**Background**
Builders of large unmanned aircraft and mobile robots need a compact industrial servo that turns a lever to a commanded angle and holds it there. We supply it as a finished unit, which they bolt into machines that work outdoors. They change units in the field and expect levers and cables to fit again.

**Goals**
- Torque: 10.79 N m peak (110 kg cm) and 2.16 N m continuous, which holds 17.6 kg at the lever screws.
- Speed: 300 deg/s unloaded at 24 V.
- Travel: 90 degrees each way. An overrun must not damage the position sensor.
- Lost motion at the output: 0.5 degrees at most.
- Position known at power-up without homing, and reported to the host.
- Volume: 500 a year.

**Constraints**
- Envelope 100 x 40 x 100 mm, height along the output axis; mass 450 g at most.
- Four mounting holes on 76 x 21 mm for screws up to M6. The output axis lies on the centreline, 23.2 mm inside the nearer pair.
- Levers have a 15 mm centre hole and eight M3 screws on a 25 mm circle. Their seat is 29.5 mm above the mounting face.
- Side load of 216 N at the lever seat together with peak torque, or a 100 N pull along the axis.
- Supply 20 to 30 V, fused and switched by the host. Pulse or RS485 command.
- The host's detachable cable ends in a 12-pin bayonet plug, shell size 10, rated 2 A a pin.
- IP67, in air up to 70 °C.
- Holding without power is not required.
- The maker has a general precision workshop for machining, sheet work, welding, printing and assembly. Its suppliers cover castings, forgings, mouldings, gears, heat treatment, finishing and electronics.

---

**What the lever asks of the servo**

1. **Load cases.** The output carries 10.79 N m at peak and 2.16 N m continuously. The 216 N side load acts 29.5 mm above the mounting face, so the shaft needs a strong bearing close under the horn.

**Fitting motor and gears under 100 mm**

2. **Motor beside the output shaft.** A coaxial planetary drive would stack a 32 mm motor, four stages of about 6 mm, a 5 mm bearing, 20 mm of upper bearing, seal and horn, and 24 mm of board and plugs. That is 105 mm. I stand the motor upright beside the shaft and put the gears above it. The result is 88 x 34 x 87.35 mm.

3. **Motor and ratio.** A 22 x 32 coreless motor runs at 11,500 rpm and gives 19.8 mN m/A. Four spur stages, 76/14 x 52/15 x 39/12 x 45/12, make 229:1.
   - Speed: 11,500 / 229 = 50 rpm, or 301 deg/s.
   - Peak: 0.0198 x 3.3 A x 229 x 0.72 = 10.8 N m, taking 72% efficiency.
   - Continuous: 13.1 of the motor's rated 15 mN m.
   - At 20 V, about 4.9 ohm of winding and bridge still passes 4.1 A, so low supply costs speed, not peak torque, until the winding passes about 90 °C. In 70 °C air that leaves 20 K of rise, so peak torque at 20 V isn't shown; the winding's temperature has to be worked out.

4. **Four stages, not three.** Three equal stages need 6.1:1 each. With the same 12-tooth, module 0.6 last pinion, the output wheel would have 73 teeth and a 43.8 mm pitch circle, wider than the envelope. The 45-tooth wheel is 27.7 mm across its tips and fits the 28.6 mm room.

5. **Folding the train.** The axes lie in one row at x = 0, 17.1, 29.85, 16.45 and 29.95 mm. The first gear sits under the third, so the train doubles back over the motor. A bridge separates the two fast stages from the slow ones and carries the lower bushes.

**Teeth and bearings at peak torque**

6. **Gear steel.** The last mesh carries 10.79 / 0.0135 = 800 N on a 7.1 mm face. Flank pressure is estimated at 1,930 MPa at peak and 0.45 of that at rated torque. The last three meshes are therefore case-hardened 16MnCr5. The first sees about 950 MPa and stays tempered 42CrMo4, which avoids distortion of its fine teeth. The last two meshes are cut only 0.01 mm thin, to limit lost motion.

7. **Output bearings.** A 688 ball bearing sits in the deck and an HK0808 needle bearing under the boss, 25.3 mm apart between centres. A second 688 above would need an 8 mm radius, but the third wheel's room comes within 6.8 mm of the axis.
   - Needle load: 216 x 38.6 / 25.3 = 330 N from the lever, plus 851 x 15.35 / 25.3 = 516 N from the teeth. The sum is 846 N against a static rating of 2.6 kN.
   - A bronze ring under the needle bearing takes the 100 N pull over 47 mm², or about 2 MPa.

8. **Slow gears.** Bronze bushes carry both ends of the second and third pinions. The most loaded sees about 620 N on at least 5.48 x 2.6 mm, or 44 MPa at most.

9. **Horn.** Ten round flutes carry the torque in a tight fit, and an M3 screw draws the horn on. The shaft's weakest section is 6.4 mm across the flute roots with a 3 mm thread inside. There 10,790 / 49 mm³ gives 220 MPa in torsion. The side load adds 216 x 6.4 / 24.5 = 56 MPa in bending; fatigue at the flutes is still to be calculated. The horn is 303 stainless, as it stands in the weather.

**Knowing the angle, and stopping past it**

10. **Sensor.** An encoder on the motor would have to home, as the motor turns 229 times for one output turn. A 240 degree potentiometer on the shaft's lower end reads the output directly. A pin in the output wheel meets the ends of a track in the upper case at 99 degrees, before the sensor's 120.

**Keeping water out and letting heat go**

11. **Three milled cases.** At 500 a year I mill 6061-T6 from bar. Die castings would need a tool for each case and still need their bores machined. The joints fall at the gear deck and above the board, so each room opens fully to the cutter. Pocket corners are R3.2, for a 6 mm cutter.

12. **Seals.** A 1 mm nitrile cord lies in a 0.8 mm groove at each joint and passes inside the screws, so no screw hole needs sealing. O-rings seal the shaft and the receptacle's flange.

13. **Heat.** The winding loses 0.66² x 4.4 = 1.9 W at rated torque when cold, and a quarter more at 90 °C. Six slots on each of three faces add surface round the motor. A silicone pad leads the bridge transistors' heat into the bottom case. A linear 5 V regulator would lose (30 - 5) x 0.05 = 1.25 W, so the board has a step-down converter.

**Leads**

14. The 3.3 A supply runs over two pairs of contacts, 1.65 A each. The board's leads, 53 to 86 mm long, fold into a pocket beside the motor. They let the bottom case lie open beside the middle case while plugged in. No wire crosses the moving joint.

**Making**

- Cases: milled and anodised.
- Bridge: milled, with both bush seats and the dowel holes in one set-up.
- Gears: turned and hobbed. The slow pinions' journals are smaller than the tooth roots, so the hob runs out freely. Hardened parts are ground on their seats.
- Horn: turned, broached, tapped and passivated.
- Bushes, sleeve and thrust ring: turned phosphor bronze.
- Sensor retainer: laser-cut 304 sheet. Pad and label: cut from sheet and film.
- Case seals: moulded. Board: four layers, machine-soldered.
- Bought: motor, rolling bearings, potentiometer, receptacle, plugs, pins, O-rings and screws.

**Assembly and service**

1. Press the ball bearing, gear pin and dowels into the middle case. Screw in the motor with its pinion.
2. Set the first gear on its pin. Pass the second pinion through the bridge, press its wheel on from below and screw the bridge down.
3. Add the output gear and third gear, greased.
4. Fit O-ring, needle bearing, thrust ring and bushes in the upper case. Lay the seal and close with six screws.
5. From below, push the potentiometer onto the shaft's flat in plain view. Add cushion and retainer.
6. Fit the wired receptacle and shield lug.
7. Screw the board into the bottom case, plug in, lay the seal and close.
8. Fit the horn, then calibrate and leak-test.

For service, six screws open the board room. The gears need the horn pulled first.

**Check against the brief**

| Target | Verdict |
|---|---|
| Peak 10.79 N m | To be tested: calculation just reaches it, and efficiency is assumed |
| Continuous 2.16 N m, 17.6 kg at the screws | To be tested for heat; 13.1 of 15 mN m used |
| 300 deg/s | To be tested: 301 calculated, but 0.3 mN m of drag at the motor takes the margin; the ratio must then fall and the current limit rise |
| Travel 90 degrees each way, sensor safe | Travel met, with the stop at 99; stop impact to be tested |
| Lost motion 0.5 degrees | To be tested; estimate 0.4 |
| Position at power-up, reported to host | No homing needed, as the sensor reads the output directly; the report to be tested with the board |
| 500 a year | Not shown: the machine hours for 1,500 milled cases a year must be set against the workshop's capacity |
| Envelope | Met: 88 x 34 x 87.35 of 100 x 40 x 100 mm |
| Mass 450 g | To be weighed: specification 355 g, but the pieces' volumes and listed weights add up to about 390 g |
| Mounting and lever interfaces | Met: 6.2 mm holes on 76 x 21 mm, axis 23.2 mm inside; 14.2 mm cone, eight M3 on 25 mm, seat at 29.5 mm |
| Side load with peak torque | Needle bearing is rated at three times its load; the ball bearing, at about 450 N, and the case seats to be tested |
| 100 N pull | Thrust face about 2 MPa; to be tested as a whole |
| 20 to 30 V, commands, cable | Cable met, at 1.65 of 2 A a pin if the pairs share evenly; supply range and commands to be tested with the board |
| IP67, 70 °C | To be tested |

Open before release:
- The last two meshes, at 1,930 and 1,840 MPa at peak, exceed the 1,500 MPa or so that case-hardened steel endures, and the first, at 950 MPa, exceeds the 800 MPa or so of tempered steel. The buyer must say how often peaks occur; their life then decides whether the faces must widen.
- Only 0.8 mm of case separates part of the needle seat from the third wheel's room. Its stress under 846 N and the press fit needs a calculation.
- Water can stand in the well round the horn's hub, above the shaft seal. The boss needs a drain, which isn't in the model yet.
- The receptacle projects 10.25 mm under the flange, so the host's frame must leave room there for fitting. The buyer has yet to confirm it.

design.py (build123d, millimetres) builds the pieces and their assembly, and ends with product, the parts list, where each made piece names the folder of its shop programs. Its other words: bodies: what moves as one, the first standing still; joins: how the copies of a body hold; joints: a tree, each at 0 in the pose drawn; couples: gears, screws, belts and cables; cables: drawn only; order: each copy with the way it comes from, and how far; show: about six seconds of the product at work; stands: false if it is held, hung or bolted down; mounted: what a wall, door or bench holds; yearly: how many are made in a year; spec: the ratings, loads, sizes and flows of such a product; drives: what moves each axis; tools: tool points with their payload. Part 1 of 2:

FILE: design.py
"""Sealed 24 V industrial servo, 110 kg cm: milled cases, coreless motor, four spur stages, potentiometer and control board."""

from functools import cache
from math import acos, cos, pi, radians, sin, tan

from build123d import *


# Case. The output axis is x = y = 0, and heights count from the bottom face.
BODY_L, BODY_W, BODY_R = 64.2, 34, 5
CENTRE_X = 14.8
COVER_L, COVER_CHAMFER = 61.8, 0.4  # set in alike all round, so 31.6 wide
SCALLOP_R, SCALLOP_BLEND = 3.25, 3
RIM_Z, JOINT_Z, DECK_Z = 12.8, 16.5, 48.3
FLANGE_Z, FLANGE_T, TOP_Z = 54.9, 6, 73.7
FLANGE_TOP = FLANGE_Z + FLANGE_T
FLANGE_L, FLANGE_R = 88, 5.5
MOUNT_L, MOUNT_W, MOUNT_D = 76, 21, 6.2
WEB_T, RELIEF_W, RELIEF_R = 1.2, 10, 2
STEP_D, STEP_Z, BOSS_D, BOSS_Z, BOSS_BLEND = 20, 76, 16.6, 80.5, 0.2
EDGE_BREAK, LEAD_IN, SEAM_CHAMFER = 0.2, 0.3, 0.15
END_X = CENTRE_X - BODY_L / 2
CORNER_INSET, MID_SCREW_X, MID_SCREW_Y, CASE_HOLE_D = 3.6, 23.7, 14, 3.2
MOUNT_HOLES = [(CENTRE_X + end * MOUNT_L / 2, side * MOUNT_W / 2) for end in (-1, 1) for side in (-1, 1)]
CASE_SCREWS = [(x, side * y) for x, y in ((END_X + CORNER_INSET, BODY_W / 2 - CORNER_INSET), (MID_SCREW_X, MID_SCREW_Y),
                                          (END_X + BODY_L - CORNER_INSET, BODY_W / 2 - CORNER_INSET)) for side in (-1, 1)]
WASHER_T, SPRING_WASHER_T = 0.5, 0.7
LABEL_X, LABEL_L, LABEL_W, LABEL_R, LABEL_T = 33.6, 10.6, 16, 1, 0.1

# Cooling slots: a disc cutter runs between two points on each of three faces.
SLOT_Z, SLOT_H, SLOT_PITCH, SLOT_COUNT, SLOT_DEPTH, SLOT_CUTTER_D = 19.7, 3, 4.5, 6, 3, 16
SIDE_SLOT_X, SIDE_SLOT_RUN, END_SLOT_RUN = 33.8, 6, 14
SLOT_STANDOFF = SLOT_CUTTER_D / 2 - SLOT_DEPTH

# Walls, seals and dowels
WALL, POCKET_WALL, POCKET_R, FLOOR_T = 2.7, 3, 3.2, 1.5
RIM_BOSS_R, POCKET_BOSS_R, COVER_BOSS_R, DOWEL_BOSS_R = 3.9, 4.4, 4.6, 2.1
CORD_D, GROOVE_W, GROOVE_DEPTH, GROOVE_INSET, GROOVE_SCREW_R, GROOVE_BLEND = 1, 1.3, 0.8, 1.55, 2.95, 2
DOWEL_D, DOWEL_L, DOWEL_SLIP_D = 2, 5, 2.03
TIGHT, PRESS = 0.01, 0.02  # interference of a light and of a firm press fit
CASE_DOWELS = [(11, side * 13) for side in (-1, 1)]
# Blind holes: finished diameter and depth, drilled diameter and depth, drill point
UPPER_TAP = (3, 7.5, 2.5, 9, 140)
LOWER_TAP = (3, 6.5, 2.5, 8, 140)
RETAINER_TAP = (3, 5.8, 2.5, 6.7, 140)
BOARD_TAP = (2, 4.1, 1.6, 4.8, 140)
BRIDGE_TAP = (2, 6.4, 1.6, 7.2, 140)
SHAFT_TAP = (3, 7.5, 2.5, 8.6, 140)
DOWEL_SEAT = (DOWEL_D, DOWEL_L / 2, 1.8, DOWEL_L / 2 + 0.6, 180)
DOWEL_SLIP = (DOWEL_SLIP_D, DOWEL_L / 2 + 0.3, 1.8, DOWEL_L / 2 + 0.9, 180)
GEAR_PIN_D, GEAR_PIN_L = 2.5, 12
GEAR_PIN_SEAT = (GEAR_PIN_D - TIGHT, 6.5, 2.3, 7.1, 180)

# Gears: module, teeth, profile shift, and how much thinner the teeth are cut. 5.43 x 3.47 x 3.25 x 3.75 = 229 : 1
PRESSURE_ANGLE, BACKLASH, CLOSE_BACKLASH = 20, 0.02, 0.01
MOTOR_PINION, FIRST_WHEEL = (0.3, 14, 0.4, BACKLASH), (0.3, 76, -0.4, BACKLASH)
FIRST_PINION, SECOND_WHEEL = (0.4, 15, 0.4, BACKLASH), (0.4, 52, -0.4, BACKLASH)
SECOND_PINION, THIRD_WHEEL = (0.5, 12, 0.4, CLOSE_BACKLASH), (0.5, 39, -0.4, CLOSE_BACKLASH)
THIRD_PINION, OUTPUT_WHEEL = (0.6, 12, 0.4, CLOSE_BACKLASH), (0.6, 45, -0.4, CLOSE_BACKLASH)
THIRD_X = THIRD_PINION[0] * (THIRD_PINION[1] + OUTPUT_WHEEL[1]) / 2
SECOND_X = THIRD_X + SECOND_PINION[0] * (SECOND_PINION[1] + THIRD_WHEEL[1]) / 2
FIRST_X = SECOND_X - FIRST_PINION[0] * (FIRST_PINION[1] + SECOND_WHEEL[1]) / 2
MOTOR_X = FIRST_X + MOTOR_PINION[0] * (MOTOR_PINION[1] + FIRST_WHEEL[1]) / 2
# Flank pressure at peak torque: 950 MPa on the tempered first mesh, and 1,260, 1,840 and 1,930 on the case-hardened ones; at rated torque 0.45 of that
FIRST_FACE, SECOND_FACE, THIRD_FACE, OUTPUT_FACE = 1.8, 2.8, 4, 7.1
PLAY, END_FLOAT, GEAR_GAP, GEAR_CHAMFER = 0.03, 0.1, 0.3, 0.2
# The first and the third wheel are pressed over the shortened teeth of their pinions: outer and inner diameter of that seat
FIRST_SEAT, THIRD_SEAT = (6.3, 5.6), (7.6, 6.7)
SECOND_SEAT = (3.8, 2.8)  # diameter, and width over two flats
# The hardened wheels are driven by those teeth or flats, and centred and held by a ground pilot beside them
SECOND_PILOT_L, THIRD_PILOT_L, THIRD_PILOT_D, SEAT_CLEAR = 1.3, 2, 8, 0.1

# The two fast stages lie under the bridge, where the first gear turns with a bronze sleeve on a fixed pin
SLEEVE_D, SLEEVE_BORE, SLEEVE_FLANGE_D, SLEEVE_FLANGE_T = 3.3, 2.55, 5.2, 0.3
FIRST_Z, FIRST_L, FIRST_HUB_H = DECK_Z + SLEEVE_FLANGE_T, FIRST_FACE + GEAR_GAP + SECOND_FACE, 0.4
SLEEVE_OUTSIDE = (SLEEVE_D + TIGHT, FIRST_L + FIRST_HUB_H - END_FLOAT, SLEEVE_FLANGE_D, SLEEVE_FLANGE_T)
SECOND_WHEEL_Z = FIRST_Z + FIRST_FACE + GEAR_GAP
MOTOR_PINION_L = 4.4
MOTOR_PINION_Z = FIRST_Z + FIRST_FACE - MOTOR_PINION_L

# Bridge: a beam on one foot behind the motor and two beside the output shaft
BRIDGE_W, BRIDGE_END, BRIDGE_T, BRIDGE_R, BRIDGE_BLEND = 17, 43.8, 3, 2.2, 2.6
FOOT_X, FOOT_END, FOOT_Y, FORK_X = 0.5, 8.4, 13.9, 9.5
BRIDGE_GAP = SLEEVE_FLANGE_T + FIRST_L + FIRST_HUB_H
BRIDGE_H = BRIDGE_GAP + BRIDGE_T
SUNK_SCREWS, END_SCREW = [(5.6, side * 10) for side in (-1, 1)], (41.4, 6.2)
BRIDGE_SCREWS, BRIDGE_DOWELS = [*SUNK_SCREWS, END_SCREW], [(2.6, 12), (END_SCREW[0], -END_SCREW[1])]
M2_HOLE, M2_SINK_D, M2_SINK = 2.2, 4.2, 2.2

# The two slow pinions each run between a bush in the bridge and one in the roof
BUSH_D, BUSH_PRESS, BUSH_L, BUSH_FLANGE_D, BUSH_FLANGE_T = 8, 0.03, BRIDGE_T - END_FLOAT, 9, 0.4
BUSH_OUTSIDE = (BUSH_D + BUSH_PRESS, BUSH_L, BUSH_FLANGE_D, BUSH_FLANGE_T)
SECOND_BORE, THIRD_BORE, JOURNAL_PLAY, JOURNAL_L = 4, 5.5, 0.02, 3.2  # H7/f7, with the bushes pressed in
SECOND_REAMED, THIRD_REAMED = SECOND_BORE + 0.01, THIRD_BORE + 0.015  # larger by what the press closes each bore
SECOND_PILOT_D = SECOND_BORE - JOURNAL_PLAY - PRESS
PINION_Z, PINION_L = DECK_Z + BRIDGE_H + BUSH_FLANGE_T, OUTPUT_FACE + THIRD_FACE + 3 * GEAR_GAP
GEAR_TOP, THIRD_SEAT_L = PINION_Z + PINION_L, THIRD_FACE + GEAR_GAP
ROOF_Z = GEAR_TOP + 2 * END_FLOAT + BUSH_FLANGE_T
BUSH_AXES = [(SECOND_X, 0), (THIRD_X, 0)]

# Output shaft: it slides into a 688 ball bearing below, and is itself the race of an HK0808 needle bearing above
SHAFT_D, SHAFT_SLIP, BEARING_D, BEARING_W, BEARING_RELIEF_D = 8, 0.01, 16, 5, 13.5
BEARING_SEAT_D, BEARING_Z = BEARING_D - TIGHT, DECK_Z - BEARING_W
NEEDLE_D, NEEDLE_W, NEEDLE_Z, NEEDLE_CUP_T = 12, 8, 67.1, 0.5
NEEDLE_SEAT_D = NEEDLE_D - PRESS
OUTPUT_Z, SHOULDER_D, SHOULDER_FILLET, SHAFT_HOLE_D, END_LEAD = PINION_Z + GEAR_GAP, 9.2, 0.5, 8.2, 0.8
THRUST_RING_Z = OUTPUT_Z + OUTPUT_FACE + END_FLOAT
THRUST_RING_D, THRUST_RING_H = NEEDLE_D + PRESS, NEEDLE_Z - THRUST_RING_Z
STUB_Z, STUB_TOP, STUB_D, STUB_FLAT, STUB_FLAT_L = 37.5, 43, 4, 1.5, 5
SPLINE_Z, SHAFT_TOP, SPLINE_D, FLUTES, FLUTE_R = 78, 82.9, 7.9, 10, 0.8
LIGHTENING_D, LIGHTENING_R, LIGHTENING_COUNT = 4.8, 8.5, 7
STOP_PIN_D, STOP_PIN_L, STOP_PIN_R, STOP_PIN_TOP, STOP_TRACK_R = 3, 10, 10, 69, 10.5
O_RING_Z, O_RING_GROOVE_D, O_RING_GROOVE_W = 75.7, 9.7, 1.3
# Steps of the gear room in the upper case
LOW_ROOM_Z, MID_ROOM_Z, THIRD_ROOM_R, END_ROOM_X, END_ROOM_W = 59.5, 65.3, 10.3, 22, 17.6

# Horn
HORN_D, HORN_Z, HORN_T, HORN_PCD, HORN_HOLES, HORN_TAP_D = 30, 84.4, 3.5, 25, 8, 3
CONE_D, CONE_TOP_D, CONE_H, RECESS_D = 14.2, 11, 1.7, 9.3
SCREW_TOP_Z, LOCK_WASHER_T, HORN_WASHER_T = 87.35, 0.45, 0.8
SCREW_SEAT_Z = SCREW_TOP_Z - 3
RECESS_Z = SCREW_SEAT_Z - LOCK_WASHER_T - HORN_WASHER_T
HUB_D, HUB_ROOM_D, HUB_ROOM_Z, HORN_BORE_D = 12.4, 13.4, 77.8, 6.4

# Motor
MOTOR_D, MOTOR_L, MOTOR_FACE_Z, MOTOR_BORE_D = 22, 32, 44.3, 22.2
MOTOR_PILOT_D, MOTOR_PILOT_H, MOTOR_SHAFT_D, MOTOR_PCD = 7, 1.5, 2, 14
MOTOR_TERMINAL_Y, MOTOR_TERMINAL_H, MOTOR_RELIEF_Z = 7, 2, 11.5
MOTOR_SCREWS = [(MOTOR_X + side * MOTOR_PCD / 2, 0) for side in (-1, 1)]

# Potentiometer and the pocket under the deck
POCKET_Z, MOTOR_WALL, CUSHION_D = 38, 1.5, 11
POT_Z = POCKET_Z + GROOVE_DEPTH
POT_D, POT_H, POT_TAB_W, POT_TAB_X, POT_ROTOR_D, POT_PLAY, POT_WAY_D = 13, 3.3, 7, 6.5, 6.5, 0.1, 9
POT_COLLAR_D, POT_COVER_T, POT_ROTOR_FLOAT = 8, 0.8, 0.3
POT_PINS, POT_PIN_L = [(8, y) for y in (-2, 0, 2)], 2.5
RETAINER_L, RETAINER_W, RETAINER_T, RETAINER_R, RETAINER_BORE, RETAINER_HOLE = 27.4, 13, 1, 3.5, 7, 3.4
RETAINER_SCREWS = [(0, side * 10.6) for side in (-1, 1)]
LUG_T, LUG_REACH, LUG_BARREL_L = 0.4, 4.8, 3

# Receptacle: shell size 10, bayonet
SOCKET_Z, SOCKET_L, SOCKET_THREAD_D, SOCKET_THREAD_L, SOCKET_BARREL_D, SOCKET_CAM_D = 27.5, 10.25, 14, 4.3, 11.8, 12.8
SOCKET_WALL, SOCKET_HOLE_D, SOCKET_FLAT, SOCKET_FLANGE_D, SOCKET_SEAT_D, SOCKET_BACK = 2.5, 14.1, 6.4, 18.2, 18.6, 8.5
SOCKET_INSERT_D, SOCKET_INSERT_TOP, CONTACT_TAIL, SOCKET_RING_D = 9.2, 3, 10.5, 15
INSERT_RIB_D, CONTACT_COLLAR_D, RIB_Z, RIB_H = 10, 1.4, -2, 2
SEAL_GAP, SOCKET_WASHER_T, NUT_AF, NUT_T, NUT_ANGLE = 0.4, 0.4, 17, 2.2, 15
CONTACTS = [(r * cos(radians(a)), r * sin(radians(a))) for r, count in ((3.2, 9), (1.2, 3)) for a in range(0, 360, 360 // count)]

# Board, its sockets and its heat path
BOARD_Z, BOARD_T, BOARD_GAP = 6, 1.6, 0.4
BOARD_TOP = BOARD_Z + BOARD_T
BOARD_SCREWS = [(x, side * 11) for x in (-5.5, 33.5) for side in (-1, 1)]
WELL_W, CROSS_WELL_X, CROSS_WELL_L = 16.6, 2.6, 10
DRIVER_AT, HEAT_BAR_W, HEAT_BAR_Z = (18, -2.5), 11, 5.6
PAD_W, PAD_L, PAD_R, PAD_T, PAD_GAP, PAD_PLAY = 8, 11, 3, 1, 0.8, 0.15
# Plug series: pitch, wall past the end pins, body behind and before the pins, height, height with plug, pin, board hole
JST_PH, JST_XH = (2, 1.95, 1.7, 2.8, 6, 8, 0.5, 0.75), (2.5, 2.45, 2.35, 3.4, 7, 9.8, 0.64, 1)
MOLEX_KK, KK_BASE_H, KK_WALL = (2.54, 1.27, 2.9, 2.9, 11.7, 16, 0.64, 1.2), 3.2, 0.9
SUPPLY_PORT, SIGNAL_PORT = (JST_XH, 4, (-3.2, 0)), (JST_PH, 5, (3, 0))
SENSOR_PORT, MOTOR_PORT = (JST_PH, 3, (8.8, 4.6)), (MOLEX_KK, 2, (9.9, -4.6))
PORTS = [SUPPLY_PORT, SIGNAL_PORT, SENSOR_PORT, MOTOR_PORT]

# Leads: diameters, and the lanes, ends and heights of their service loops
SUPPLY_WIRE_D, SIGNAL_WIRE_D, MOTOR_WIRE_D, WIRE_BEND = 1, 0.8, 1.1, 3
SUPPLY_LANES, SUPPLY_END_X, SUPPLY_LEVELS = (8.4, 9.6), 18, (26.6, 20.5)
SIGNAL_LANE, SIGNAL_END_X, SIGNAL_TOP, SIGNAL_PITCH = 9.2, 16.2, 32.2, 1
SENSOR_FOLDS, SENSOR_SWING, SENSOR_TOP, SENSOR_PITCH = (14.8, 4.8, 15.6), -5.5, 33.6, 5
MOTOR_DROP_X, MOTOR_TURN_X, MOTOR_LANES = 16.6, 41.5, (1.2, 9.2)

UP = (Align.CENTER, Align.CENTER, Align.MIN)
DOWN = (Align.CENTER, Align.CENTER, Align.MAX)


def level(z):
    return Plane.XY.offset(z)


def from_above(points, z):
    return [Pos(x, y, z) for x, y in points]


def from_below(points, z):
    return [Pos(x, y, z) * Rot(180, 0, 0) for x, y in points]


def rim(part, z):
    """The outer edges of the flat faces at that height."""
    faces = part.faces().filter_by(Plane.XY).filter_by_position(Axis.Z, z - 0.001, z + 0.001)
    return [edge for face in faces for edge in face.outer_wire().edges()]


def root(part, z):
    """The edge at the foot of a round that stands on, or hangs from, the flat face at that height."""
    circles = part.edges().filter_by(GeomType.CIRCLE).filter_by(lambda edge: edge.is_closed)
    return circles.filter_by_position(Axis.Z, z - 0.001, z + 0.001).sort_by(SortBy.RADIUS)[0]


def half_section(points):
    """A section of (radius, height) corners, to be turned about z."""
    with BuildSketch(Plane.XZ) as section:
        Polygon(*points, align=None)
    return section.sketch


def blind_hole(d, depth, core_d, core_depth, point, lead=EDGE_BREAK):
    """The room of a tapped or reamed hole, with its lead-in and the drilled end below it."""
    tip = core_depth + (core_d / 2 / tan(radians(point / 2)) if point < 180 else 0)
    with BuildPart() as hole:
        revolve(half_section([(0, 0), (0, -tip), (core_d / 2, -core_depth), (core_d / 2, -depth), (d / 2, -depth), (d / 2, -lead), (d / 2 + lead, 0)]), Axis.Z)
    return hole.part


def seat(d, depth, lead=LEAD_IN):
    """The room of a flat-bottomed bore with its lead-in."""
    with BuildPart() as bore:
        revolve(half_section([(0, 0), (0, -depth), (d / 2, -depth), (d / 2, -lead), (d / 2 + lead, 0)]), Axis.Z)
    return bore.part


def ring(bore, outside, thickness):
    with BuildPart() as part:
        with BuildSketch():
            Circle(outside / 2)
            Circle(bore / 2, mode=Mode.SUBTRACT)
        extrude(amount=thickness)
    return part.part


# Plans

@cache
def rounded_plan(length, width, radius, x=CENTRE_X):
    with BuildSketch() as plan:
        with Locations((x, 0)):
            RectangleRounded(length, width, radius)
    return plan.sketch


@cache
def notched_plan(inset, screw_r, blend, dowel_r=0):
    """The body's outline drawn in by inset, passing inside the six screws and, if asked, the dowels."""
    with BuildSketch() as plan:
        with Locations((CENTRE_X, 0)):
            RectangleRounded(BODY_L - 2 * inset, BODY_W - 2 * inset, 1)
        with Locations(*CASE_SCREWS):
            Circle(screw_r, mode=Mode.SUBTRACT)
        if dowel_r:
            with Locations(*CASE_DOWELS):
                Circle(dowel_r, mode=Mode.SUBTRACT)
        fillet([v for edge in plan.edges().filter_by(GeomType.LINE) for v in edge.vertices()], blend)
    return plan.sketch


def body_plan():
    return rounded_plan(BODY_L, BODY_W, BODY_R)


def flange_plan():
    return rounded_plan(FLANGE_L, BODY_W, FLANGE_R)


def cover_plan():
    return notched_plan((BODY_L - COVER_L) / 2, SCALLOP_R, SCALLOP_BLEND)


def low_room_plan():
    return notched_plan(WALL, RIM_BOSS_R, POCKET_R, DOWEL_BOSS_R)


def room_plan():
    return notched_plan(WALL, COVER_BOSS_R, POCKET_R, DOWEL_BOSS_R)


def board_plan():
    return notched_plan(WALL + BOARD_GAP, COVER_BOSS_R + BOARD_GAP, POCKET_R - BOARD_GAP, DOWEL_BOSS_R + BOARD_GAP)


@cache
def groove_plan(outward=0):
    """What the seal's centre line encloses, or one flank of its groove."""
    with BuildSketch() as plan:
        add(notched_plan(GROOVE_INSET, GROOVE_SCREW_R, GROOVE_BLEND))
        if outward:
            offset(amount=outward)
    return plan.sketch


@cache
def lug_plan():
    """The flange's underside: four lugs, hollowed between them back to the body."""
    with BuildSketch() as plan:
        with Locations((CENTRE_X, 0)):
            Rectangle(FLANGE_L, BODY_W)
            with GridLocations(FLANGE_L, 0, 2, 1):
                Rectangle(FLANGE_L - BODY_L, RELIEF_W, mode=Mode.SUBTRACT)
        fillet([v for v in plan.vertices() if abs(v.X - CENTRE_X) < BODY_L / 2 + 1], RELIEF_R)
        fillet([v for v in plan.vertices() if abs(v.X - CENTRE_X) > FLANGE_L / 2 - 1], FLANGE_R)
    return plan.sketch


def stop_track_line():
    return Edge.make_circle(STOP_TRACK_R, start_angle=90, end_angle=270)


@cache
def stop_track_plan():
    """The stop pin's track, whose ends are the hard stops."""
    with BuildSketch() as plan:
        SlotArc(stop_track_line(), 2 * POCKET_R)
    return plan.sketch


@cache
def top_room_plan():
    """The room of the third wheel and the second pinion."""
    with BuildSketch() as plan:
        with Locations((THIRD_X, 0)):
            Circle(THIRD_ROOM_R)
        end = END_X + BODY_L - WALL
        with Locations(((END_ROOM_X + end) / 2, 0)):
            RectangleRounded(end - END_ROOM_X, END_ROOM_W, POCKET_R)
    return plan.sketch


@cache
def pocket_plan():
    """The wiring pocket of the middle case, up to the wall round the motor."""
    with BuildSketch() as plan:
        with Locations((END_X + POCKET_WALL, 0)):
            Rectangle(MID_SCREW_X - END_X - POCKET_WALL, BODY_W - 2 * POCKET_WALL, align=(Align.MIN, Align.CENTER))
        for points, radius in ((CASE_SCREWS, POCKET_BOSS_R), (CASE_DOWELS, DOWEL_BOSS_R), ([(MOTOR_X, 0)], MOTOR_BORE_D / 2 + MOTOR_WALL)):
            with Locations(*points):
                Circle(radius, mode=Mode.SUBTRACT)
        fillet(plan.vertices(), POCKET_R)
    return plan.sketch


@cache
def pot_plan(play=0):
    with BuildSketch() as plan:
        Circle(POT_D / 2 + play)
        SlotCenterPoint((POT_TAB_X / 2, 0), (POT_TAB_X, 0), POT_TAB_W + 2 * play)
    return plan.sketch


@cache
def socket_hole_plan():
    """The receptacle's cut-out; its flat keeps the shell from turning."""
    with BuildSketch() as plan:
        Circle(SOCKET_HOLE_D / 2)
        with Locations((0, -SOCKET_FLAT - (SOCKET_HOLE_D - SOCKET_THREAD_D) / 2)):
            Rectangle(SOCKET_HOLE_D, SOCKET_HOLE_D, align=(Align.CENTER, Align.MAX), mode=Mode.SUBTRACT)
        fillet(plan.vertices().group_by(Axis.Y)[0], POCKET_R)
    return plan.sketch


@cache
def well_plans():
    """The wells under the board, on both sides of the bar that takes the motor driver's heat."""
    start, end = END_X + WALL, END_X + BODY_L - WALL
    near, far = DRIVER_AT[0] - HEAT_BAR_W / 2, DRIVER_AT[0] + HEAT_BAR_W / 2
    with BuildSketch() as plan:
        for a, b in ((start, near), (far, end)):
            with Locations(((a + b) / 2, 0)):
                RectangleRounded(b - a, WELL_W, POCKET_R)
        with Locations((CROSS_WELL_X, 0)):
            RectangleRounded(CROSS_WELL_L, BODY_W - 2 * WALL, POCKET_R)
    return rounded_plan(end - start, WELL_W, POCKET_R), plan.sketch


def pad_recess_plan():
    return Pos(*DRIVER_AT) * rounded_plan(PAD_W + 2 * PAD_PLAY, PAD_L + 2 * PAD_PLAY, PAD_R + PAD_PLAY, 0)


@cache
def bridge_plan():
    """A beam along the gears, which forks round the output shaft into two feet."""
    half = [(BRIDGE_END, BRIDGE_W / 2), (FOOT_END, BRIDGE_W / 2), (FOOT_END, FOOT_Y), (FOOT_X, FOOT_Y), (FOOT_X, FORK_X - FOOT_X)]
    with BuildSketch() as plan:
        Polygon(*half, (FORK_X, 0), *[(x, -y) for x, y in reversed(half)], align=None)
        fillet([v for v in plan.vertices() if v.X < FOOT_X + 1 or v.X > BRIDGE_END - 1 or abs(v.Y) > FOOT_Y - 1], BRIDGE_R)
        fillet([v for v in plan.vertices() if FOOT_END - 1 < v.X < FORK_X + 1 and abs(v.Y) < BRIDGE_W / 2 + 1], BRIDGE_BLEND)
    return plan.sketch


@cache
def bridge_gap_plan():
    """The room of the first and the second wheel."""
    with BuildSketch() as plan:
        for x, gear in ((FIRST_X, FIRST_WHEEL), (SECOND_X, SECOND_WHEEL)):
            with Locations((x, 0)):
                Circle(tip_d(gear) / 2 + GEAR_GAP)
    return plan.sketch


@cache
def spline_plan(tight=0, stock=0):
    """Ten round flutes: the horn's bore, or with its interference the shaft's end; stock is left on the tips."""
    with BuildSketch() as plan:
        Circle((SPLINE_D + tight) / 2 + stock)
        with PolarLocations(HORN_BORE_D / 2 + FLUTE_R, FLUTES):
            Circle(FLUTE_R - tight / 2, mode=Mode.SUBTRACT)
    return plan.sketch


def tip_d(gear):
    module, teeth, shift, _ = gear
    return module * (teeth + 2 + 2 * shift)


@cache
def gear_plan(gear):
    """Involute teeth with round roots; one tooth is centred on +x."""
    module, teeth, shift, backlash = gear
    alpha = radians(PRESSURE_ANGLE)
    base, floor, tip = module * teeth / 2 * cos(alpha), tip_d(gear) / 2 - 2.25 * module, tip_d(gear) / 2
    foot, step = max(base, floor + 0.3 * module), 2 * pi / teeth
    half = (pi / 2 + 2 * shift * tan(alpha) - backlash / module) / teeth + tan(alpha) - alpha
    flank = [(r, half - tan(acos(base / r)) + acos(base / r)) for r in (foot + (tip - foot) * share for share in (0, 0.15, 0.4, 0.7, 1))]

    def at(r, angle):
        return r * cos(angle), r * sin(angle)

    with BuildLine() as tooth:
        Spline([at(r, -a) for r, a in flank])
        ThreePointArc(at(tip, -flank[-1][1]), at(tip, 0), at(tip, flank[-1][1]))
        Spline([at(r, a) for r, a in reversed(flank)])
        ThreePointArc(at(foot, flank[0][1]), at(floor, step / 2), at(foot, step - flank[0][1]))
    outline = Wire([edge.rotate(Axis.Z, k * 360 / teeth) for k in range(teeth) for edge in tooth.edges()])
    with BuildSketch() as plan:
        add(Face(outline))
    return plan.sketch


@cache
def wheel_bore_plan(pinion, seat_d):
    """A wheel's broached bore, which takes the shortened teeth of its pinion."""
    with BuildSketch() as plan:
        add(gear_plan(pinion))
        Circle(seat_d[0] / 2, mode=Mode.INTERSECT)
        Circle(seat_d[1] / 2)
    return plan.sketch


@cache
def flats_plan(clear=0):
    """The second wheel's broached bore, or the shaft's end, which touches it on the flats only."""
    d, width = SECOND_SEAT
    with BuildSketch() as plan:
        Circle((d - clear) / 2)
        Rectangle(width, 2 * d, mode=Mode.INTERSECT)
    return plan.sketch


# Cases

def make_upper_case():
    def z(height):
        return height - DECK_Z

    with BuildPart() as case:
        extrude(body_plan(), z(FLANGE_Z))
        chamfer(rim(case.part, 0), SEAM_CHAMFER)
        extrude(level(z(FLANGE_Z)) * lug_plan(), FLANGE_T - WEB_T)
        extrude(level(z(FLANGE_TOP - WEB_T)) * flange_plan(), WEB_T)
        chamfer(rim(case.part, z(FLANGE_TOP)), EDGE_BREAK)
        extrude(level(z(FLANGE_TOP)) * cover_plan(), TOP_Z - FLANGE_TOP)
        chamfer(rim(case.part, z(TOP_Z)), COVER_CHAMFER)
        for d, foot, top, edge in ((STEP_D, TOP_Z, STEP_Z, EDGE_BREAK), (BOSS_D, STEP_Z, BOSS_Z, COVER_CHAMFER)):
            with Locations((0, 0, z(foot))):
                Cylinder(d / 2, top - foot, align=UP)
            chamfer(rim(case.part, z(top)), edge)
            fillet(root(case.part, z(foot)), BOSS_BLEND)
        with Locations(*from_above(MOUNT_HOLES, z(FLANGE_TOP))):
            CounterSinkHole(MOUNT_D / 2, MOUNT_D / 2 + EDGE_BREAK / 2, FLANGE_T, 90)
        with Locations(*from_above(CASE_SCREWS, z(FLANGE_TOP))):
            Cylinder(CASE_HOLE_D / 2, z(FLANGE_TOP), align=DOWN, mode=Mode.SUBTRACT)
        # Gear room, stop track, bearing seat, shaft seal and bush seats
        for plan, top in ((low_room_plan(), LOW_ROOM_Z), (room_plan(), MID_ROOM_Z), (top_room_plan(), ROOF_Z), (stop_track_plan(), ROOF_Z)):
            extrude(plan, z(top), dir=(0, 0, 1), mode=Mode.SUBTRACT)
        with Locations(*from_below([(0, 0)], z(MID_ROOM_Z))):
            add(seat(NEEDLE_SEAT_D, NEEDLE_Z + NEEDLE_W - MID_ROOM_Z), mode=Mode.SUBTRACT)
        Cylinder(SHAFT_HOLE_D / 2, z(BOSS_Z), align=UP, mode=Mode.SUBTRACT)
        with Locations((0, 0, z(O_RING_Z))):
            Cylinder(O_RING_GROOVE_D / 2, O_RING_GROOVE_W, align=UP, mode=Mode.SUBTRACT)
        with Locations((0, 0, z(BOSS_Z))):
            add(seat(HUB_ROOM_D, BOSS_Z - HUB_ROOM_Z, EDGE_BREAK), mode=Mode.SUBTRACT)
        with Locations(*from_below(BUSH_AXES, z(ROOF_Z))):
            add(seat(BUSH_D, BRIDGE_T, EDGE_BREAK), mode=Mode.SUBTRACT)
        with Locations(*from_below(CASE_DOWELS, 0)):
            add(blind_hole(*DOWEL_SLIP), mode=Mode.SUBTRACT)
    return case.part


def make_middle_case():
    def z(height):
        return height - JOINT_Z

    top = z(DECK_Z)
    with BuildPart() as case:
        extrude(body_plan(), top)
        chamfer(rim(case.part, 0) + rim(case.part, top), SEAM_CHAMFER)
        with BuildSketch(*[level(z(SLOT_Z) + k * SLOT_PITCH) for k in range(SLOT_COUNT)]):
            with Locations(*[(SIDE_SLOT_X, side * (BODY_W / 2 + SLOT_STANDOFF)) for side in (-1, 1)]):
                SlotCenterToCenter(SIDE_SLOT_RUN, SLOT_CUTTER_D)
            with Locations((END_X + BODY_L + SLOT_STANDOFF, 0)):
                SlotCenterToCenter(END_SLOT_RUN, SLOT_CUTTER_D, rotation=90)
        extrude(amount=SLOT_H, mode=Mode.SUBTRACT)
        # Wiring pocket, sensor recess and motor bore
        extrude(pocket_plan(), z(POCKET_Z), dir=(0, 0, 1), mode=Mode.SUBTRACT)
        extrude(level(z(POCKET_Z)) * pot_plan(POT_PLAY), POT_Z + POT_H - POCKET_Z, mode=Mode.SUBTRACT)
        with Locations(*from_below([(MOTOR_X, 0)], 0)):
            add(seat(MOTOR_BORE_D, z(MOTOR_FACE_Z), EDGE_BREAK), mode=Mode.SUBTRACT)
        with Locations(*from_below(RETAINER_SCREWS, z(POCKET_Z))):
            add(blind_hole(*RETAINER_TAP), mode=Mode.SUBTRACT)
        # Receptacle's cut-out, and the seat for its flange behind the wall
        wall = Plane.YZ.offset(END_X).shift_origin((END_X, 0, z(SOCKET_Z)))
        extrude(wall * socket_hole_plan(), POCKET_WALL, dir=(1, 0, 0), mode=Mode.SUBTRACT)
        with BuildSketch(wall.offset(SOCKET_WALL)):
            Circle(SOCKET_SEAT_D / 2)
        extrude(amount=POCKET_R, mode=Mode.SUBTRACT)
        # Seal grooves, screws and dowels of both joints
        with BuildSketch(level(0), level(top - GROOVE_DEPTH)):
            add(groove_plan(GROOVE_W / 2))
            add(groove_plan(-GROOVE_W / 2), mode=Mode.SUBTRACT)
        extrude(amount=GROOVE_DEPTH, mode=Mode.SUBTRACT)
        with Locations(*from_above(CASE_SCREWS, top)):
            add(blind_hole(*UPPER_TAP, EDGE_BREAK / 2), mode=Mode.SUBTRACT)
        with Locations(*from_below(CASE_SCREWS, 0)):
            add(blind_hole(*LOWER_TAP, EDGE_BREAK / 2), mode=Mode.SUBTRACT)
        with Locations(*from_above(CASE_DOWELS + BRIDGE_DOWELS, top), *from_below(CASE_DOWELS, 0)):
            add(blind_hole(*DOWEL_SEAT), mode=Mode.SUBTRACT)
        # Gear deck
        with Locations((0, 0, top)):
            add(seat(BEARING_SEAT_D, BEARING_W), mode=Mode.SUBTRACT)
            Hole(BEARING_RELIEF_D / 2, BEARING_W + LEAD_IN)
            Hole(POT_WAY_D / 2, DECK_Z - POCKET_Z)
        with Locations((FIRST_X, 0, top)):
            add(blind_hole(*GEAR_PIN_SEAT), mode=Mode.SUBTRACT)
        with Locations((MOTOR_X, 0, top)):
            Hole(MOTOR_PILOT_D / 2, DECK_Z - MOTOR_FACE_Z)
        with Locations(*from_above(MOTOR_SCREWS, top)):
            CounterBoreHole(M2_HOLE / 2, M2_SINK_D / 2, M2_SINK, DECK_Z - MOTOR_FACE_Z)
        with Locations(*from_above(BRIDGE_SCREWS, top)):
            add(blind_hole(*BRIDGE_TAP, EDGE_BREAK / 2), mode=Mode.SUBTRACT)
    return case.part


def make_bottom_case():
    shallow, deep = well_plans()
    with BuildPart() as case:
        extrude(cover_plan(), RIM_Z, dir=(0, 0, 1))
        chamfer(rim(case.part, 0), COVER_CHAMFER)
        extrude(level(RIM_Z) * body_plan(), JOINT_Z - RIM_Z)
        chamfer(rim(case.part, JOINT_Z), SEAM_CHAMFER)
        with Locations(*from_above(CASE_SCREWS, RIM_Z)):
            Cylinder(CASE_HOLE_D / 2, JOINT_Z - RIM_Z, align=UP, mode=Mode.SUBTRACT)
        # Board room with its ledges, heat bar and motor relief
        for plan, floor in ((room_plan(), BOARD_Z), (shallow, HEAT_BAR_Z), (deep, FLOOR_T), (pad_recess_plan(), BOARD_Z - PAD_GAP)):
            extrude(level(floor) * plan, JOINT_Z - floor, dir=(0, 0, 1), mode=Mode.SUBTRACT)
        with Locations((MOTOR_X, 0, JOINT_Z)):
            Hole(MOTOR_BORE_D / 2 + POT_PLAY, JOINT_Z - MOTOR_RELIEF_Z)
        with Locations(*from_above(BOARD_SCREWS, BOARD_Z)):
            add(blind_hole(*BOARD_TAP, EDGE_BREAK / 2), mode=Mode.SUBTRACT)
        with Locations(*from_above(CASE_DOWELS, JOINT_Z)):
            add(blind_hole(*DOWEL_SLIP), mode=Mode.SUBTRACT)
    return case.part


def make_case_seal():
    """A round cord in the shape of its groove, squeezed by a fifth"""
    path = groove_plan().face().outer_wire()
    with BuildPart() as seal:
        with BuildSketch(Plane(origin=path @ 0, z_dir=path % 0)):
            Circle(CORD_D / 2)
        sweep(path=path)
    return seal.part


def make_label():
    with BuildPart() as label:
        extrude(rounded_plan(LABEL_L, LABEL_W, LABEL_R, 0), LABEL_T)
    return label.part


# Output

def horn_profile(bore_d):
    """Radius and height over the hub's end."""
    face, under, floor = HORN_Z - SPLINE_Z, HORN_Z - HORN_T - SPLINE_Z, RECESS_Z - SPLINE_Z
    edge = EDGE_BREAK / 2
    return [(bore_d / 2, 0), (HUB_D / 2 - LEAD_IN, 0), (HUB_D / 2, LEAD_IN), (HUB_D / 2, under), (HORN_D / 2 - edge, under), (HORN_D / 2, under + edge),
            (HORN_D / 2, face - edge), (HORN_D / 2 - edge, face), (CONE_D / 2, face), (CONE_TOP_D / 2, face + CONE_H),
            (RECESS_D / 2, face + CONE_H), (RECESS_D / 2, floor), (bore_d / 2, floor)]


def make_horn():
    with BuildPart() as horn:
        revolve(half_section(horn_profile(HORN_BORE_D - 1)), Axis.Z)
        extrude(spline_plan(), RECESS_Z - SPLINE_Z, mode=Mode.SUBTRACT)
        with Locations((0, 0, HORN_Z - SPLINE_Z)), PolarLocations(HORN_PCD / 2, HORN_HOLES):
            CounterSinkHole(HORN_TAP_D / 2, HORN_TAP_D / 2 + EDGE_BREAK, HORN_T, 90)
    return horn.part


def output_profiles(stock=0):
    """Radius and height over the gear's lower face, from the shaft's lower end and from its upper end up to the gear; stock is left on what is ground."""
    stub, journal, spline = (d / 2 + stock for d in (STUB_D + TIGHT, SHAFT_D - SHAFT_SLIP, SPLINE_D + TIGHT))
    lower = [(stub - END_LEAD, STUB_Z), (stub, STUB_Z + END_LEAD), (stub, STUB_TOP), (journal - LEAD_IN, STUB_TOP), (journal, STUB_TOP + LEAD_IN),
             (journal, DECK_Z), (SHOULDER_D / 2, DECK_Z), (SHOULDER_D / 2, OUTPUT_Z)]
    upper = [(spline - END_LEAD, SHAFT_TOP), (spline, SHAFT_TOP - END_LEAD), (spline, SPLINE_Z), (journal, SPLINE_Z - LEAD_IN), (journal, OUTPUT_Z + OUTPUT_FACE)]
    return [[(r, z - OUTPUT_Z) for r, z in profile] for profile in (lower, upper)]


def lightening_holes():
    angles = [radians(360 / (LIGHTENING_COUNT + 1) * (k - LIGHTENING_COUNT // 2)) for k in range(LIGHTENING_COUNT)]
    return [(LIGHTENING_R * cos(a), LIGHTENING_R * sin(a)) for a in angles]


def make_output_gear():
    """Gear and shaft in one. A flat drives the potentiometer and a spline the horn, both tight; the centre screw draws the horn on"""
    lower, upper = output_profiles()
    with BuildPart() as gear:
        revolve(half_section([(0, lower[0][1]), *lower, *reversed(upper), (0, upper[0][1])]), Axis.Z)
        extrude(gear_plan(OUTPUT_WHEEL), OUTPUT_FACE, dir=(0, 0, 1))
        fillet([root(gear.part, z) for z in (STUB_TOP - OUTPUT_Z, 0, OUTPUT_FACE)], SHOULDER_FILLET)
        with BuildSketch(level(SPLINE_Z - OUTPUT_Z)):
            Circle(SHAFT_D / 2)
            add(spline_plan(TIGHT), mode=Mode.SUBTRACT)
        extrude(amount=SHAFT_TOP - SPLINE_Z, mode=Mode.SUBTRACT)
        with Locations((STUB_FLAT + TIGHT / 2, 0, STUB_Z - OUTPUT_Z)):
            Box(STUB_D, STUB_D, STUB_FLAT_L, align=(Align.MIN, Align.CENTER, Align.MIN), mode=Mode.SUBTRACT)
        with Locations((0, 0, SHAFT_TOP - OUTPUT_Z)):
            add(blind_hole(*SHAFT_TAP), mode=Mode.SUBTRACT)
        with Locations(*from_above(lightening_holes(), OUTPUT_FACE)):
            Hole(LIGHTENING_D / 2, OUTPUT_FACE)
        with Locations((-STOP_PIN_R, 0, OUTPUT_FACE)):
            add(seat(STOP_PIN_D, OUTPUT_FACE, EDGE_BREAK), mode=Mode.SUBTRACT)
    return gear.part


def make_thrust_ring():
    """Pressed in under the needle bearing, it takes a pull on the horn from the output gear's face"""
    with BuildPart() as part:
        add(ring(SHOULDER_D, THRUST_RING_D, THRUST_RING_H))
        chamfer(rim(part.part, THRUST_RING_H), GEAR_CHAMFER)
    return part.part


# Reduction gears

def wheel(gear, face, bore, pilot=None):
    with BuildPart() as part:
        extrude(gear_plan(gear), face, dir=(0, 0, 1))
        extrude(bore, face, dir=(0, 0, 1), mode=Mode.SUBTRACT)
        if pilot:
            with Locations((0, 0, face)):
                add(seat(*pilot, GEAR_CHAMFER / 2), mode=Mode.SUBTRACT)
    return part.part


def first_seat_profile(stock=0):
    """Radius and height of the wheel's seat, out to the pinion's tips."""
    seat_r = (FIRST_SEAT[0] + PRESS) / 2 + stock
    return [(seat_r - GEAR_CHAMFER, 0), (seat_r, GEAR_CHAMFER), (seat_r, FIRST_FACE), (tip_d(FIRST_PINION) / 2, FIRST_FACE)]


def third_seat_profile(stock=0):
    """Radius and height of the driving teeth and the pilot, out to the pinion's tips."""
    drive_r, pilot_r, step = (THIRD_SEAT[0] - SEAT_CLEAR) / 2, (THIRD_PILOT_D + PRESS) / 2 + stock, THIRD_SEAT_L - THIRD_PILOT_L
    return [(drive_r - GEAR_CHAMFER, 0), (drive_r, GEAR_CHAMFER), (drive_r, step), (pilot_r, step + LEAD_IN), (pilot_r, THIRD_SEAT_L),
            (tip_d(THIRD_PINION) / 2, THIRD_SEAT_L)]


def pinion(gear, length, seat_profile=None):
    """Teeth along the whole length, with a lead-in at the far end, and shortened where a wheel sits."""
    clear, lead_r = tip_d(gear), tip_d(gear) / 2 - GEAR_CHAMFER
    with BuildPart() as part:
        extrude(gear_plan(gear), length, dir=(0, 0, 1))
        revolve(half_section([(lead_r, length), (lead_r + 1, length - 1), (clear, length)]), Axis.Z, mode=Mode.SUBTRACT)
        if seat_profile:
            revolve(half_section([*seat_profile[:-1], (clear, seat_profile[-1][1]), (clear, 0)]), Axis.Z, mode=Mode.SUBTRACT)
    return part.part


def make_motor_pinion():
    with BuildPart() as part:
        extrude(gear_plan(MOTOR_PINION), MOTOR_PINION_L, dir=(0, 0, 1))
        with Locations(*from_below([(0, 0)], 0)):
            add(seat(MOTOR_SHAFT_D, MOTOR_PINION_L, GEAR_CHAMFER), mode=Mode.SUBTRACT)
    return part.part


def make_first_wheel():
    return wheel(FIRST_WHEEL, FIRST_FACE, wheel_bore_plan(FIRST_PINION, FIRST_SEAT))


def make_first_pinion():
    """Its hub runs under the end of the bush above it."""
    length = FIRST_L + FIRST_HUB_H
    with BuildPart() as part:
        add(pinion(FIRST_PINION, FIRST_L, first_seat_profile()))
        Cylinder(SLEEVE_FLANGE_D / 2, length, align=UP)
        with Locations(*from_below([(0, 0)], 0)):
            add(seat(SLEEVE_D, length, GEAR_CHAMFER), mode=Mode.SUBTRACT)
    return part.part


def make_second_wheel():
    return wheel(SECOND_WHEEL, SECOND_FACE, flats_plan(), (SECOND_PILOT_D, SECOND_PILOT_L))


def make_second_pinion():
    """Cut on its shaft, which passes down through the bridge to the second wheel."""
    foot, flats_l = SECOND_WHEEL_Z - PINION_Z, SECOND_FACE - SECOND_PILOT_L
    with BuildPart() as part:
        with Locations((0, 0, foot + flats_l)):
            Cylinder((SECOND_BORE - JOURNAL_PLAY) / 2, PINION_L + JOURNAL_L - foot - flats_l, align=UP)
        chamfer(part.edges().filter_by(GeomType.CIRCLE), GEAR_CHAMFER)
        extrude(level(foot) * flats_plan(SEAT_CLEAR), flats_l + GEAR_CHAMFER)
        chamfer(ShapeList(rim(part.part, foot)).filter_by(GeomType.CIRCLE), GEAR_CHAMFER)
        add(pinion(SECOND_PINION, PINION_L))
    return part.part


def make_third_wheel():
    return wheel(THIRD_WHEEL, THIRD_FACE, wheel_bore_plan(THIRD_PINION, THIRD_SEAT), (THIRD_PILOT_D, THIRD_PILOT_L))


def make_third_pinion():
    """Cut on its shaft. Its end stands proud of the wheel, which so runs clear of the bushes' flanges. At peak torque each bush bears about 40 MPa."""
    with BuildPart() as part:
        with Locations((0, 0, -JOURNAL_L)):
            Cylinder((THIRD_BORE - JOURNAL_PLAY) / 2, PINION_L + 2 * JOURNAL_L, align=UP)
        chamfer(part.edges().filter_by(GeomType.CIRCLE), GEAR_CHAMFER)
        add(pinion(THIRD_PINION, PINION_L, third_seat_profile()))
    return part.part


def flanged_bush(bore, d, length, flange_d, flange_t):
    """The flange lies below z = 0 and takes the gear's end thrust."""
    with BuildPart() as bush:
        Cylinder(d / 2, length, align=UP)
        chamfer(rim(bush.part, length), GEAR_CHAMFER)
        Cylinder(flange_d / 2, flange_t, align=DOWN)
        with Locations(*from_below([(0, 0)], -flange_t)):
            add(seat(bore, length + flange_t, GEAR_CHAMFER), mode=Mode.SUBTRACT)
    return bush.part


def make_bush():
    return flanged_bush(SECOND_REAMED, *BUSH_OUTSIDE)


def make_large_bush():
    return flanged_bush(THIRD_REAMED, *BUSH_OUTSIDE)


def make_pinion_sleeve():
    return flanged_bush(SLEEVE_BORE, *SLEEVE_OUTSIDE)


def make_gear_bridge():
    with BuildPart() as bridge:
        extrude(bridge_plan(), BRIDGE_H, dir=(0, 0, 1))
        extrude(bridge_gap_plan(), BRIDGE_GAP, dir=(0, 0, 1), mode=Mode.SUBTRACT)
        with Locations(*from_above(BUSH_AXES, BRIDGE_H)):
            add(seat(BUSH_D, BRIDGE_T, EDGE_BREAK), mode=Mode.SUBTRACT)
        with Locations(*from_above(BRIDGE_SCREWS, BRIDGE_H)):
            Hole(M2_HOLE / 2, BRIDGE_H)
        with Locations(*from_above(SUNK_SCREWS, BRIDGE_H)):
            Hole(M2_SINK_D / 2, M2_SINK)
        with Locations(*from_below(BRIDGE_DOWELS, 0)):
            add(blind_hole(*DOWEL_SLIP), mode=Mode.SUBTRACT)
    return bridge.part


# Sensor retainer, board and thermal pad

def make_retainer():
    with BuildPart() as plate:
        with BuildSketch():
            RectangleRounded(RETAINER_W, RETAINER_L, RETAINER_R)
            Circle(RETAINER_BORE / 2, mode=Mode.SUBTRACT)
            with Locations(*RETAINER_SCREWS):
                Circle(RETAINER_HOLE / 2, mode=Mode.SUBTRACT)
        extrude(amount=RETAINER_T)
    return plate.part


def port_pins(port, placed=True):
    """The pins of a board socket, in a row along y from pin 1."""
    series, count, at = port
    x, y = at if placed else (0, 0)
    return [(x, y + series[0] * (k - (count - 1) / 2)) for k in range(count)]


def make_board():
    with BuildPart() as board:
        with BuildSketch():
            add(board_plan())
            with Locations(*BOARD_SCREWS):
                Circle(M2_HOLE / 2, mode=Mode.SUBTRACT)
            for port in PORTS:
                with Locations(*port_pins(port)):
                    Circle(port[0][-1] / 2, mode=Mode.SUBTRACT)
        extrude(amount=BOARD_T, dir=(0, 0, 1))
    return board.part


def make_thermal_pad():
    with BuildPart() as pad:
        extrude(rounded_plan(PAD_W, PAD_L, PAD_R, 0), PAD_T)
    return pad.part


# Bought parts

def cap_screw(d, length, head_d, key, knurl=0):
    """ISO 4762, with a countersunk socket, and a straight knurl on the heads that show."""
    with BuildPart() as screw:
        Cylinder(head_d / 2, d, align=UP)
        fillet(rim(screw.part, d), d / 10)
        Cylinder(d / 2, length, align=DOWN)
        chamfer(rim(screw.part, -length), d * 0.12)
        with BuildSketch(level(d)):
            RegularPolygon(key / 2, 6, major_radius=False)
        extrude(amount=-0.55 * d, mode=Mode.SUBTRACT)
        with Locations((0, 0, d)):
            Cone(0.45 * key, 0.62 * key, 0.1 * key, align=DOWN, mode=Mode.SUBTRACT)
        if knurl:
            with BuildSketch():
                with PolarLocations(head_d / 2, knurl):
                    Rectangle(0.15, 0.15, rotation=45)
            extrude(amount=0.75 * d, mode=Mode.SUBTRACT)
    return screw.part


def make_upper_screw():
    return cap_screw(3, 20, 5.5, 2.5, 24)


def make_lower_screw():
    return cap_screw(3, 10, 5.5, 2.5, 24)


def make_centre_screw():
    return cap_screw(3, 8, 5.5, 2.5, 24)


def make_motor_screw():
    return cap_screw(2, 4, 3.8, 1.5)


def make_bridge_screw():
    return cap_screw(2, 12, 3.8, 1.5)


def make_board_screw():
    return cap_screw(2, 5, 3.8, 1.5)


def make_retainer_screw():
    return cap_screw(3, 6, 5.5, 2.5)


def make_plain_washer():
    return ring(3.2, 6, WASHER_T)


def make_spring_washer():
    """As pressed flat by its screw."""
    with BuildPart() as washer:
        add(ring(3.1, 5.5, SPRING_WASHER_T))
        Box(3, 0.3, SPRING_WASHER_T, align=(Align.MIN, Align.CENTER, Align.MIN), mode=Mode.SUBTRACT)
    return washer.part


def make_lock_washer():
    """Dished and serrated, drawn plain and pressed flat"""
    return ring(3.2, 5.5, LOCK_WASHER_T)


def make_horn_washer():
    return ring(3.2, 9, HORN_WASHER_T)


def ground_pin(d, length):
    """Tolerance m6."""
    with BuildPart() as pin:
        Cylinder((d + TIGHT) / 2, length, align=UP)
        chamfer(pin.edges().filter_by(GeomType.CIRCLE), EDGE_BREAK)
    return pin.part


def make_dowel():
    return ground_pin(DOWEL_D, DOWEL_L)


def make_gear_pin():
    return ground_pin(GEAR_PIN_D, GEAR_PIN_L)


def make_stop_pin():
    """A coiled spring pin, squeezed to its hole."""
    with BuildPart() as pin:
        add(ring(STOP_PIN_D - 1.2, STOP_PIN_D + 2 * PRESS, STOP_PIN_L))
        chamfer(rim(pin.part, 0) + rim(pin.part, STOP_PIN_L), LEAD_IN)
    return pin.part


def make_bearing_outer():
    """A shielded 688 ball bearing is drawn as its two rings"""
    with BuildPart() as part:
        add(ring(11, BEARING_D, BEARING_W))
        chamfer(rim(part.part, 0) + rim(part.part, BEARING_W), EDGE_BREAK)
    return part.part


def make_bearing_inner():
    return ring(SHAFT_D, 10.6, BEARING_W)


def make_needle_cup():
    """The drawn cup of an HK0808, lipped at both ends."""
    with BuildPart() as cup:
        add(ring(SHAFT_D + 2 * NEEDLE_CUP_T, NEEDLE_D, NEEDLE_W))
        chamfer(rim(cup.part, 0) + rim(cup.part, NEEDLE_W), LEAD_IN)
        with Locations((0, 0, NEEDLE_W / 2)):
            Cylinder(NEEDLE_D / 2 - NEEDLE_CUP_T, NEEDLE_W - 2 * NEEDLE_CUP_T, mode=Mode.SUBTRACT)
    return cup.part

def make_needle_cage():
    """The needles in their cage are drawn as one ring"""
    with BuildPart() as cage:
        with Locations((0, 0, NEEDLE_CUP_T + GEAR_GAP)):
            add(ring(SHAFT_D - SHAFT_SLIP, NEEDLE_D - 2 * NEEDLE_CUP_T - PLAY, NEEDLE_W - 2 * (NEEDLE_CUP_T + GEAR_GAP)))
    return cage.part


def o_ring(bore):
    with BuildPart() as seal:
        Torus((bore + CORD_D) / 2, CORD_D / 2)
    return seal.part


def make_shaft_seal():
    """As fitted, midway between the shaft and the bottom of its groove, and pressing on both."""
    return o_ring((SHAFT_D + O_RING_GROOVE_D) / 2 - CORD_D)


def make_flange_seal():
    return o_ring(SOCKET_RING_D)


def make_sensor_cushion():
    """Squeezed by a fifth above the retainer, it holds the potentiometer against the floor of its recess"""
    return o_ring(CUSHION_D)


def make_motor():
    """The can hangs below its mounting face."""
    with BuildPart() as motor:
        Cylinder(MOTOR_D / 2, MOTOR_L, align=DOWN)
        chamfer(motor.edges().filter_by(GeomType.CIRCLE), COVER_CHAMFER)
        Cylinder((MOTOR_PILOT_D - PRESS) / 2, MOTOR_PILOT_H, align=UP)
        chamfer(rim(motor.part, MOTOR_PILOT_H), LEAD_IN)
        with Locations((0, 0, MOTOR_PILOT_H)):
            Cylinder((MOTOR_SHAFT_D + PLAY) / 2, MOTOR_L, align=DOWN, mode=Mode.SUBTRACT)
        with GridLocations(MOTOR_PCD, 0, 2, 1):
            Cylinder(1, 3.5, align=DOWN, mode=Mode.SUBTRACT)
        with Locations((0, 0, -MOTOR_L)), GridLocations(0, 2 * MOTOR_TERMINAL_Y, 1, 2):
            Box(0.4, 1.8, MOTOR_TERMINAL_H, align=DOWN)
    return motor.part


def make_motor_shaft():
    """Its end has a straight knurl for the pinion, drawn smooth at its mean size"""
    with BuildPart() as shaft:
        with Locations((0, 0, MOTOR_PINION_Z - MOTOR_FACE_Z)):
            Cylinder(MOTOR_SHAFT_D / 2, MOTOR_L + MOTOR_PINION_Z - MOTOR_FACE_Z - MOTOR_PILOT_H - END_FLOAT, align=DOWN)
            Cylinder((MOTOR_SHAFT_D + TIGHT) / 2, MOTOR_PINION_L, align=UP)
        chamfer(shaft.edges().sort_by(Axis.Z)[-1], GEAR_CHAMFER)
    return shaft.part


def make_potentiometer():
    with BuildPart() as pot:
        extrude(pot_plan(), POT_H)
        Cylinder((POT_ROTOR_D + POT_PLAY) / 2, POT_H, align=UP, mode=Mode.SUBTRACT)
        Cylinder(POT_COLLAR_D / 2 + POT_PLAY, POT_H - POT_COVER_T, align=UP, mode=Mode.SUBTRACT)
        add(ring(POT_ROTOR_D + POT_PLAY, POT_D, POT_COVER_T))
        with Locations(*POT_PINS):
            Cylinder(0.4, POT_PIN_L, align=DOWN)
    return pot.part


def make_potentiometer_rotor():
    """It floats further than the output shaft does, and so takes no end thrust."""
    with BuildPart() as rotor:
        with BuildSketch() as bore:
            Circle(STUB_D / 2)
            with Locations((STUB_FLAT, 0)):
                Rectangle(STUB_D, STUB_D, align=(Align.MIN, Align.CENTER), mode=Mode.SUBTRACT)
        Cylinder(POT_ROTOR_D / 2, POT_H, align=UP)
        with Locations((0, 0, POT_H / 2)):
            Cylinder(POT_COLLAR_D / 2, POT_H - 2 * (POT_COVER_T + POT_ROTOR_FLOAT))
        extrude(bore.sketch, POT_H, mode=Mode.SUBTRACT)
        chamfer(rotor.faces().sort_by(Axis.Z)[-1].inner_wires()[0].edges(), LEAD_IN)
    return rotor.part


def make_shield_lug():
    with BuildPart() as lug:
        with BuildSketch():
            Circle(2.75)
            Rectangle(2, LUG_REACH, align=(Align.CENTER, Align.MAX))
            Circle(1.6, mode=Mode.SUBTRACT)
        extrude(amount=LUG_T)
        with Locations((0, -LUG_REACH, LUG_T)):
            Cylinder(1, LUG_BARREL_L, align=DOWN)
    return lug.part


def make_receptacle():
    """The shell, along z from the outside of the wall; y is up."""
    barrel, thread = SOCKET_BARREL_D / 2, SOCKET_THREAD_D / 2
    cam = [(-5.5, SOCKET_L), (3.2, SOCKET_L), (-0.6, 7), (-0.6, 6.6), (3.6, 6.6), (3.6, 5.6), (-2.2, 5.6), (-5.5, 8.6)]
    with BuildPart() as cams:
        extrude(half_section(cam), SOCKET_CAM_D, dir=(0, 1, 0))
        Cylinder(SOCKET_CAM_D / 2, SOCKET_L, align=UP, mode=Mode.INTERSECT)
    with BuildPart() as shell:
        revolve(half_section([(0, -SOCKET_BACK), (5.5, -SOCKET_BACK), (5.5, -SOCKET_WALL - 2),
                              (SOCKET_FLANGE_D / 2, -SOCKET_WALL - 2), (SOCKET_FLANGE_D / 2, -SOCKET_WALL),
                              (thread, -SOCKET_WALL), (thread, SOCKET_THREAD_L - 0.5), (thread - 0.5, SOCKET_THREAD_L), (barrel, SOCKET_THREAD_L),
                              (barrel, SOCKET_L), (0, SOCKET_L)]), Axis.Z)
        with Locations((0, -SOCKET_FLAT + LEAD_IN / 2, -SOCKET_WALL)):
            Box(SOCKET_THREAD_D, 2, SOCKET_WALL + SOCKET_THREAD_L, align=(Align.CENTER, Align.MAX, Align.MIN), mode=Mode.SUBTRACT)
        with Locations((0, 0, -SOCKET_WALL - GROOVE_DEPTH)):
            add(ring(SOCKET_RING_D + CORD_D - GROOVE_W, SOCKET_RING_D + CORD_D + GROOVE_W, GROOVE_DEPTH), mode=Mode.SUBTRACT)
        with PolarLocations(0, 2):
            add(cams.part)
        with Locations((0, 0, SOCKET_L)):
            CounterBoreHole(SOCKET_INSERT_D / 2, 5.3, 2, SOCKET_L + SOCKET_BACK)
        with Locations((0, SOCKET_INSERT_D / 2, SOCKET_L)):
            Box(2, 1, SOCKET_L - SOCKET_INSERT_TOP, align=DOWN, mode=Mode.SUBTRACT)
        with Locations((0, 0, RIB_Z)):
            Cylinder(INSERT_RIB_D / 2, RIB_H, align=UP, mode=Mode.SUBTRACT)
    return shell.part


def make_receptacle_insert():
    """Moulded into the shell's groove and round the contacts' collars."""
    with BuildPart() as insert:
        with Locations((0, 0, -SOCKET_BACK)):
            Cylinder(SOCKET_INSERT_D / 2, SOCKET_BACK + SOCKET_INSERT_TOP, align=UP)
        with Locations((0, 0, RIB_Z)):
            Cylinder(INSERT_RIB_D / 2, RIB_H, align=UP)
        with Locations(*CONTACTS):
            add(make_contact(), mode=Mode.SUBTRACT)
    return insert.part


def make_contact():
    with BuildPart() as contact:
        with Locations((0, 0, SOCKET_INSERT_TOP)):
            Cylinder(0.5, CONTACT_TAIL + SOCKET_INSERT_TOP, align=DOWN)
            Cylinder(0.3, 3.5, align=UP)
        with Locations((0, 0, RIB_Z)):
            Cylinder(CONTACT_COLLAR_D / 2, RIB_H, align=UP)
    return contact.part


def make_receptacle_nut():
    corner, flat = NUT_AF / 2 / cos(radians(30)), NUT_AF / 2 - 0.1
    drop = (corner - flat) * tan(radians(30))
    with BuildPart() as nut:
        with BuildSketch():
            RegularPolygon(NUT_AF / 2, 6, major_radius=False, rotation=90)
        extrude(amount=NUT_T)
        revolve(half_section([(SOCKET_THREAD_D / 2, 0), (flat, 0), (corner + 0.1, drop), (corner + 0.1, NUT_T - drop), (flat, NUT_T), (SOCKET_THREAD_D / 2, NUT_T)]),
                Axis.Z, mode=Mode.INTERSECT)
    return nut.part
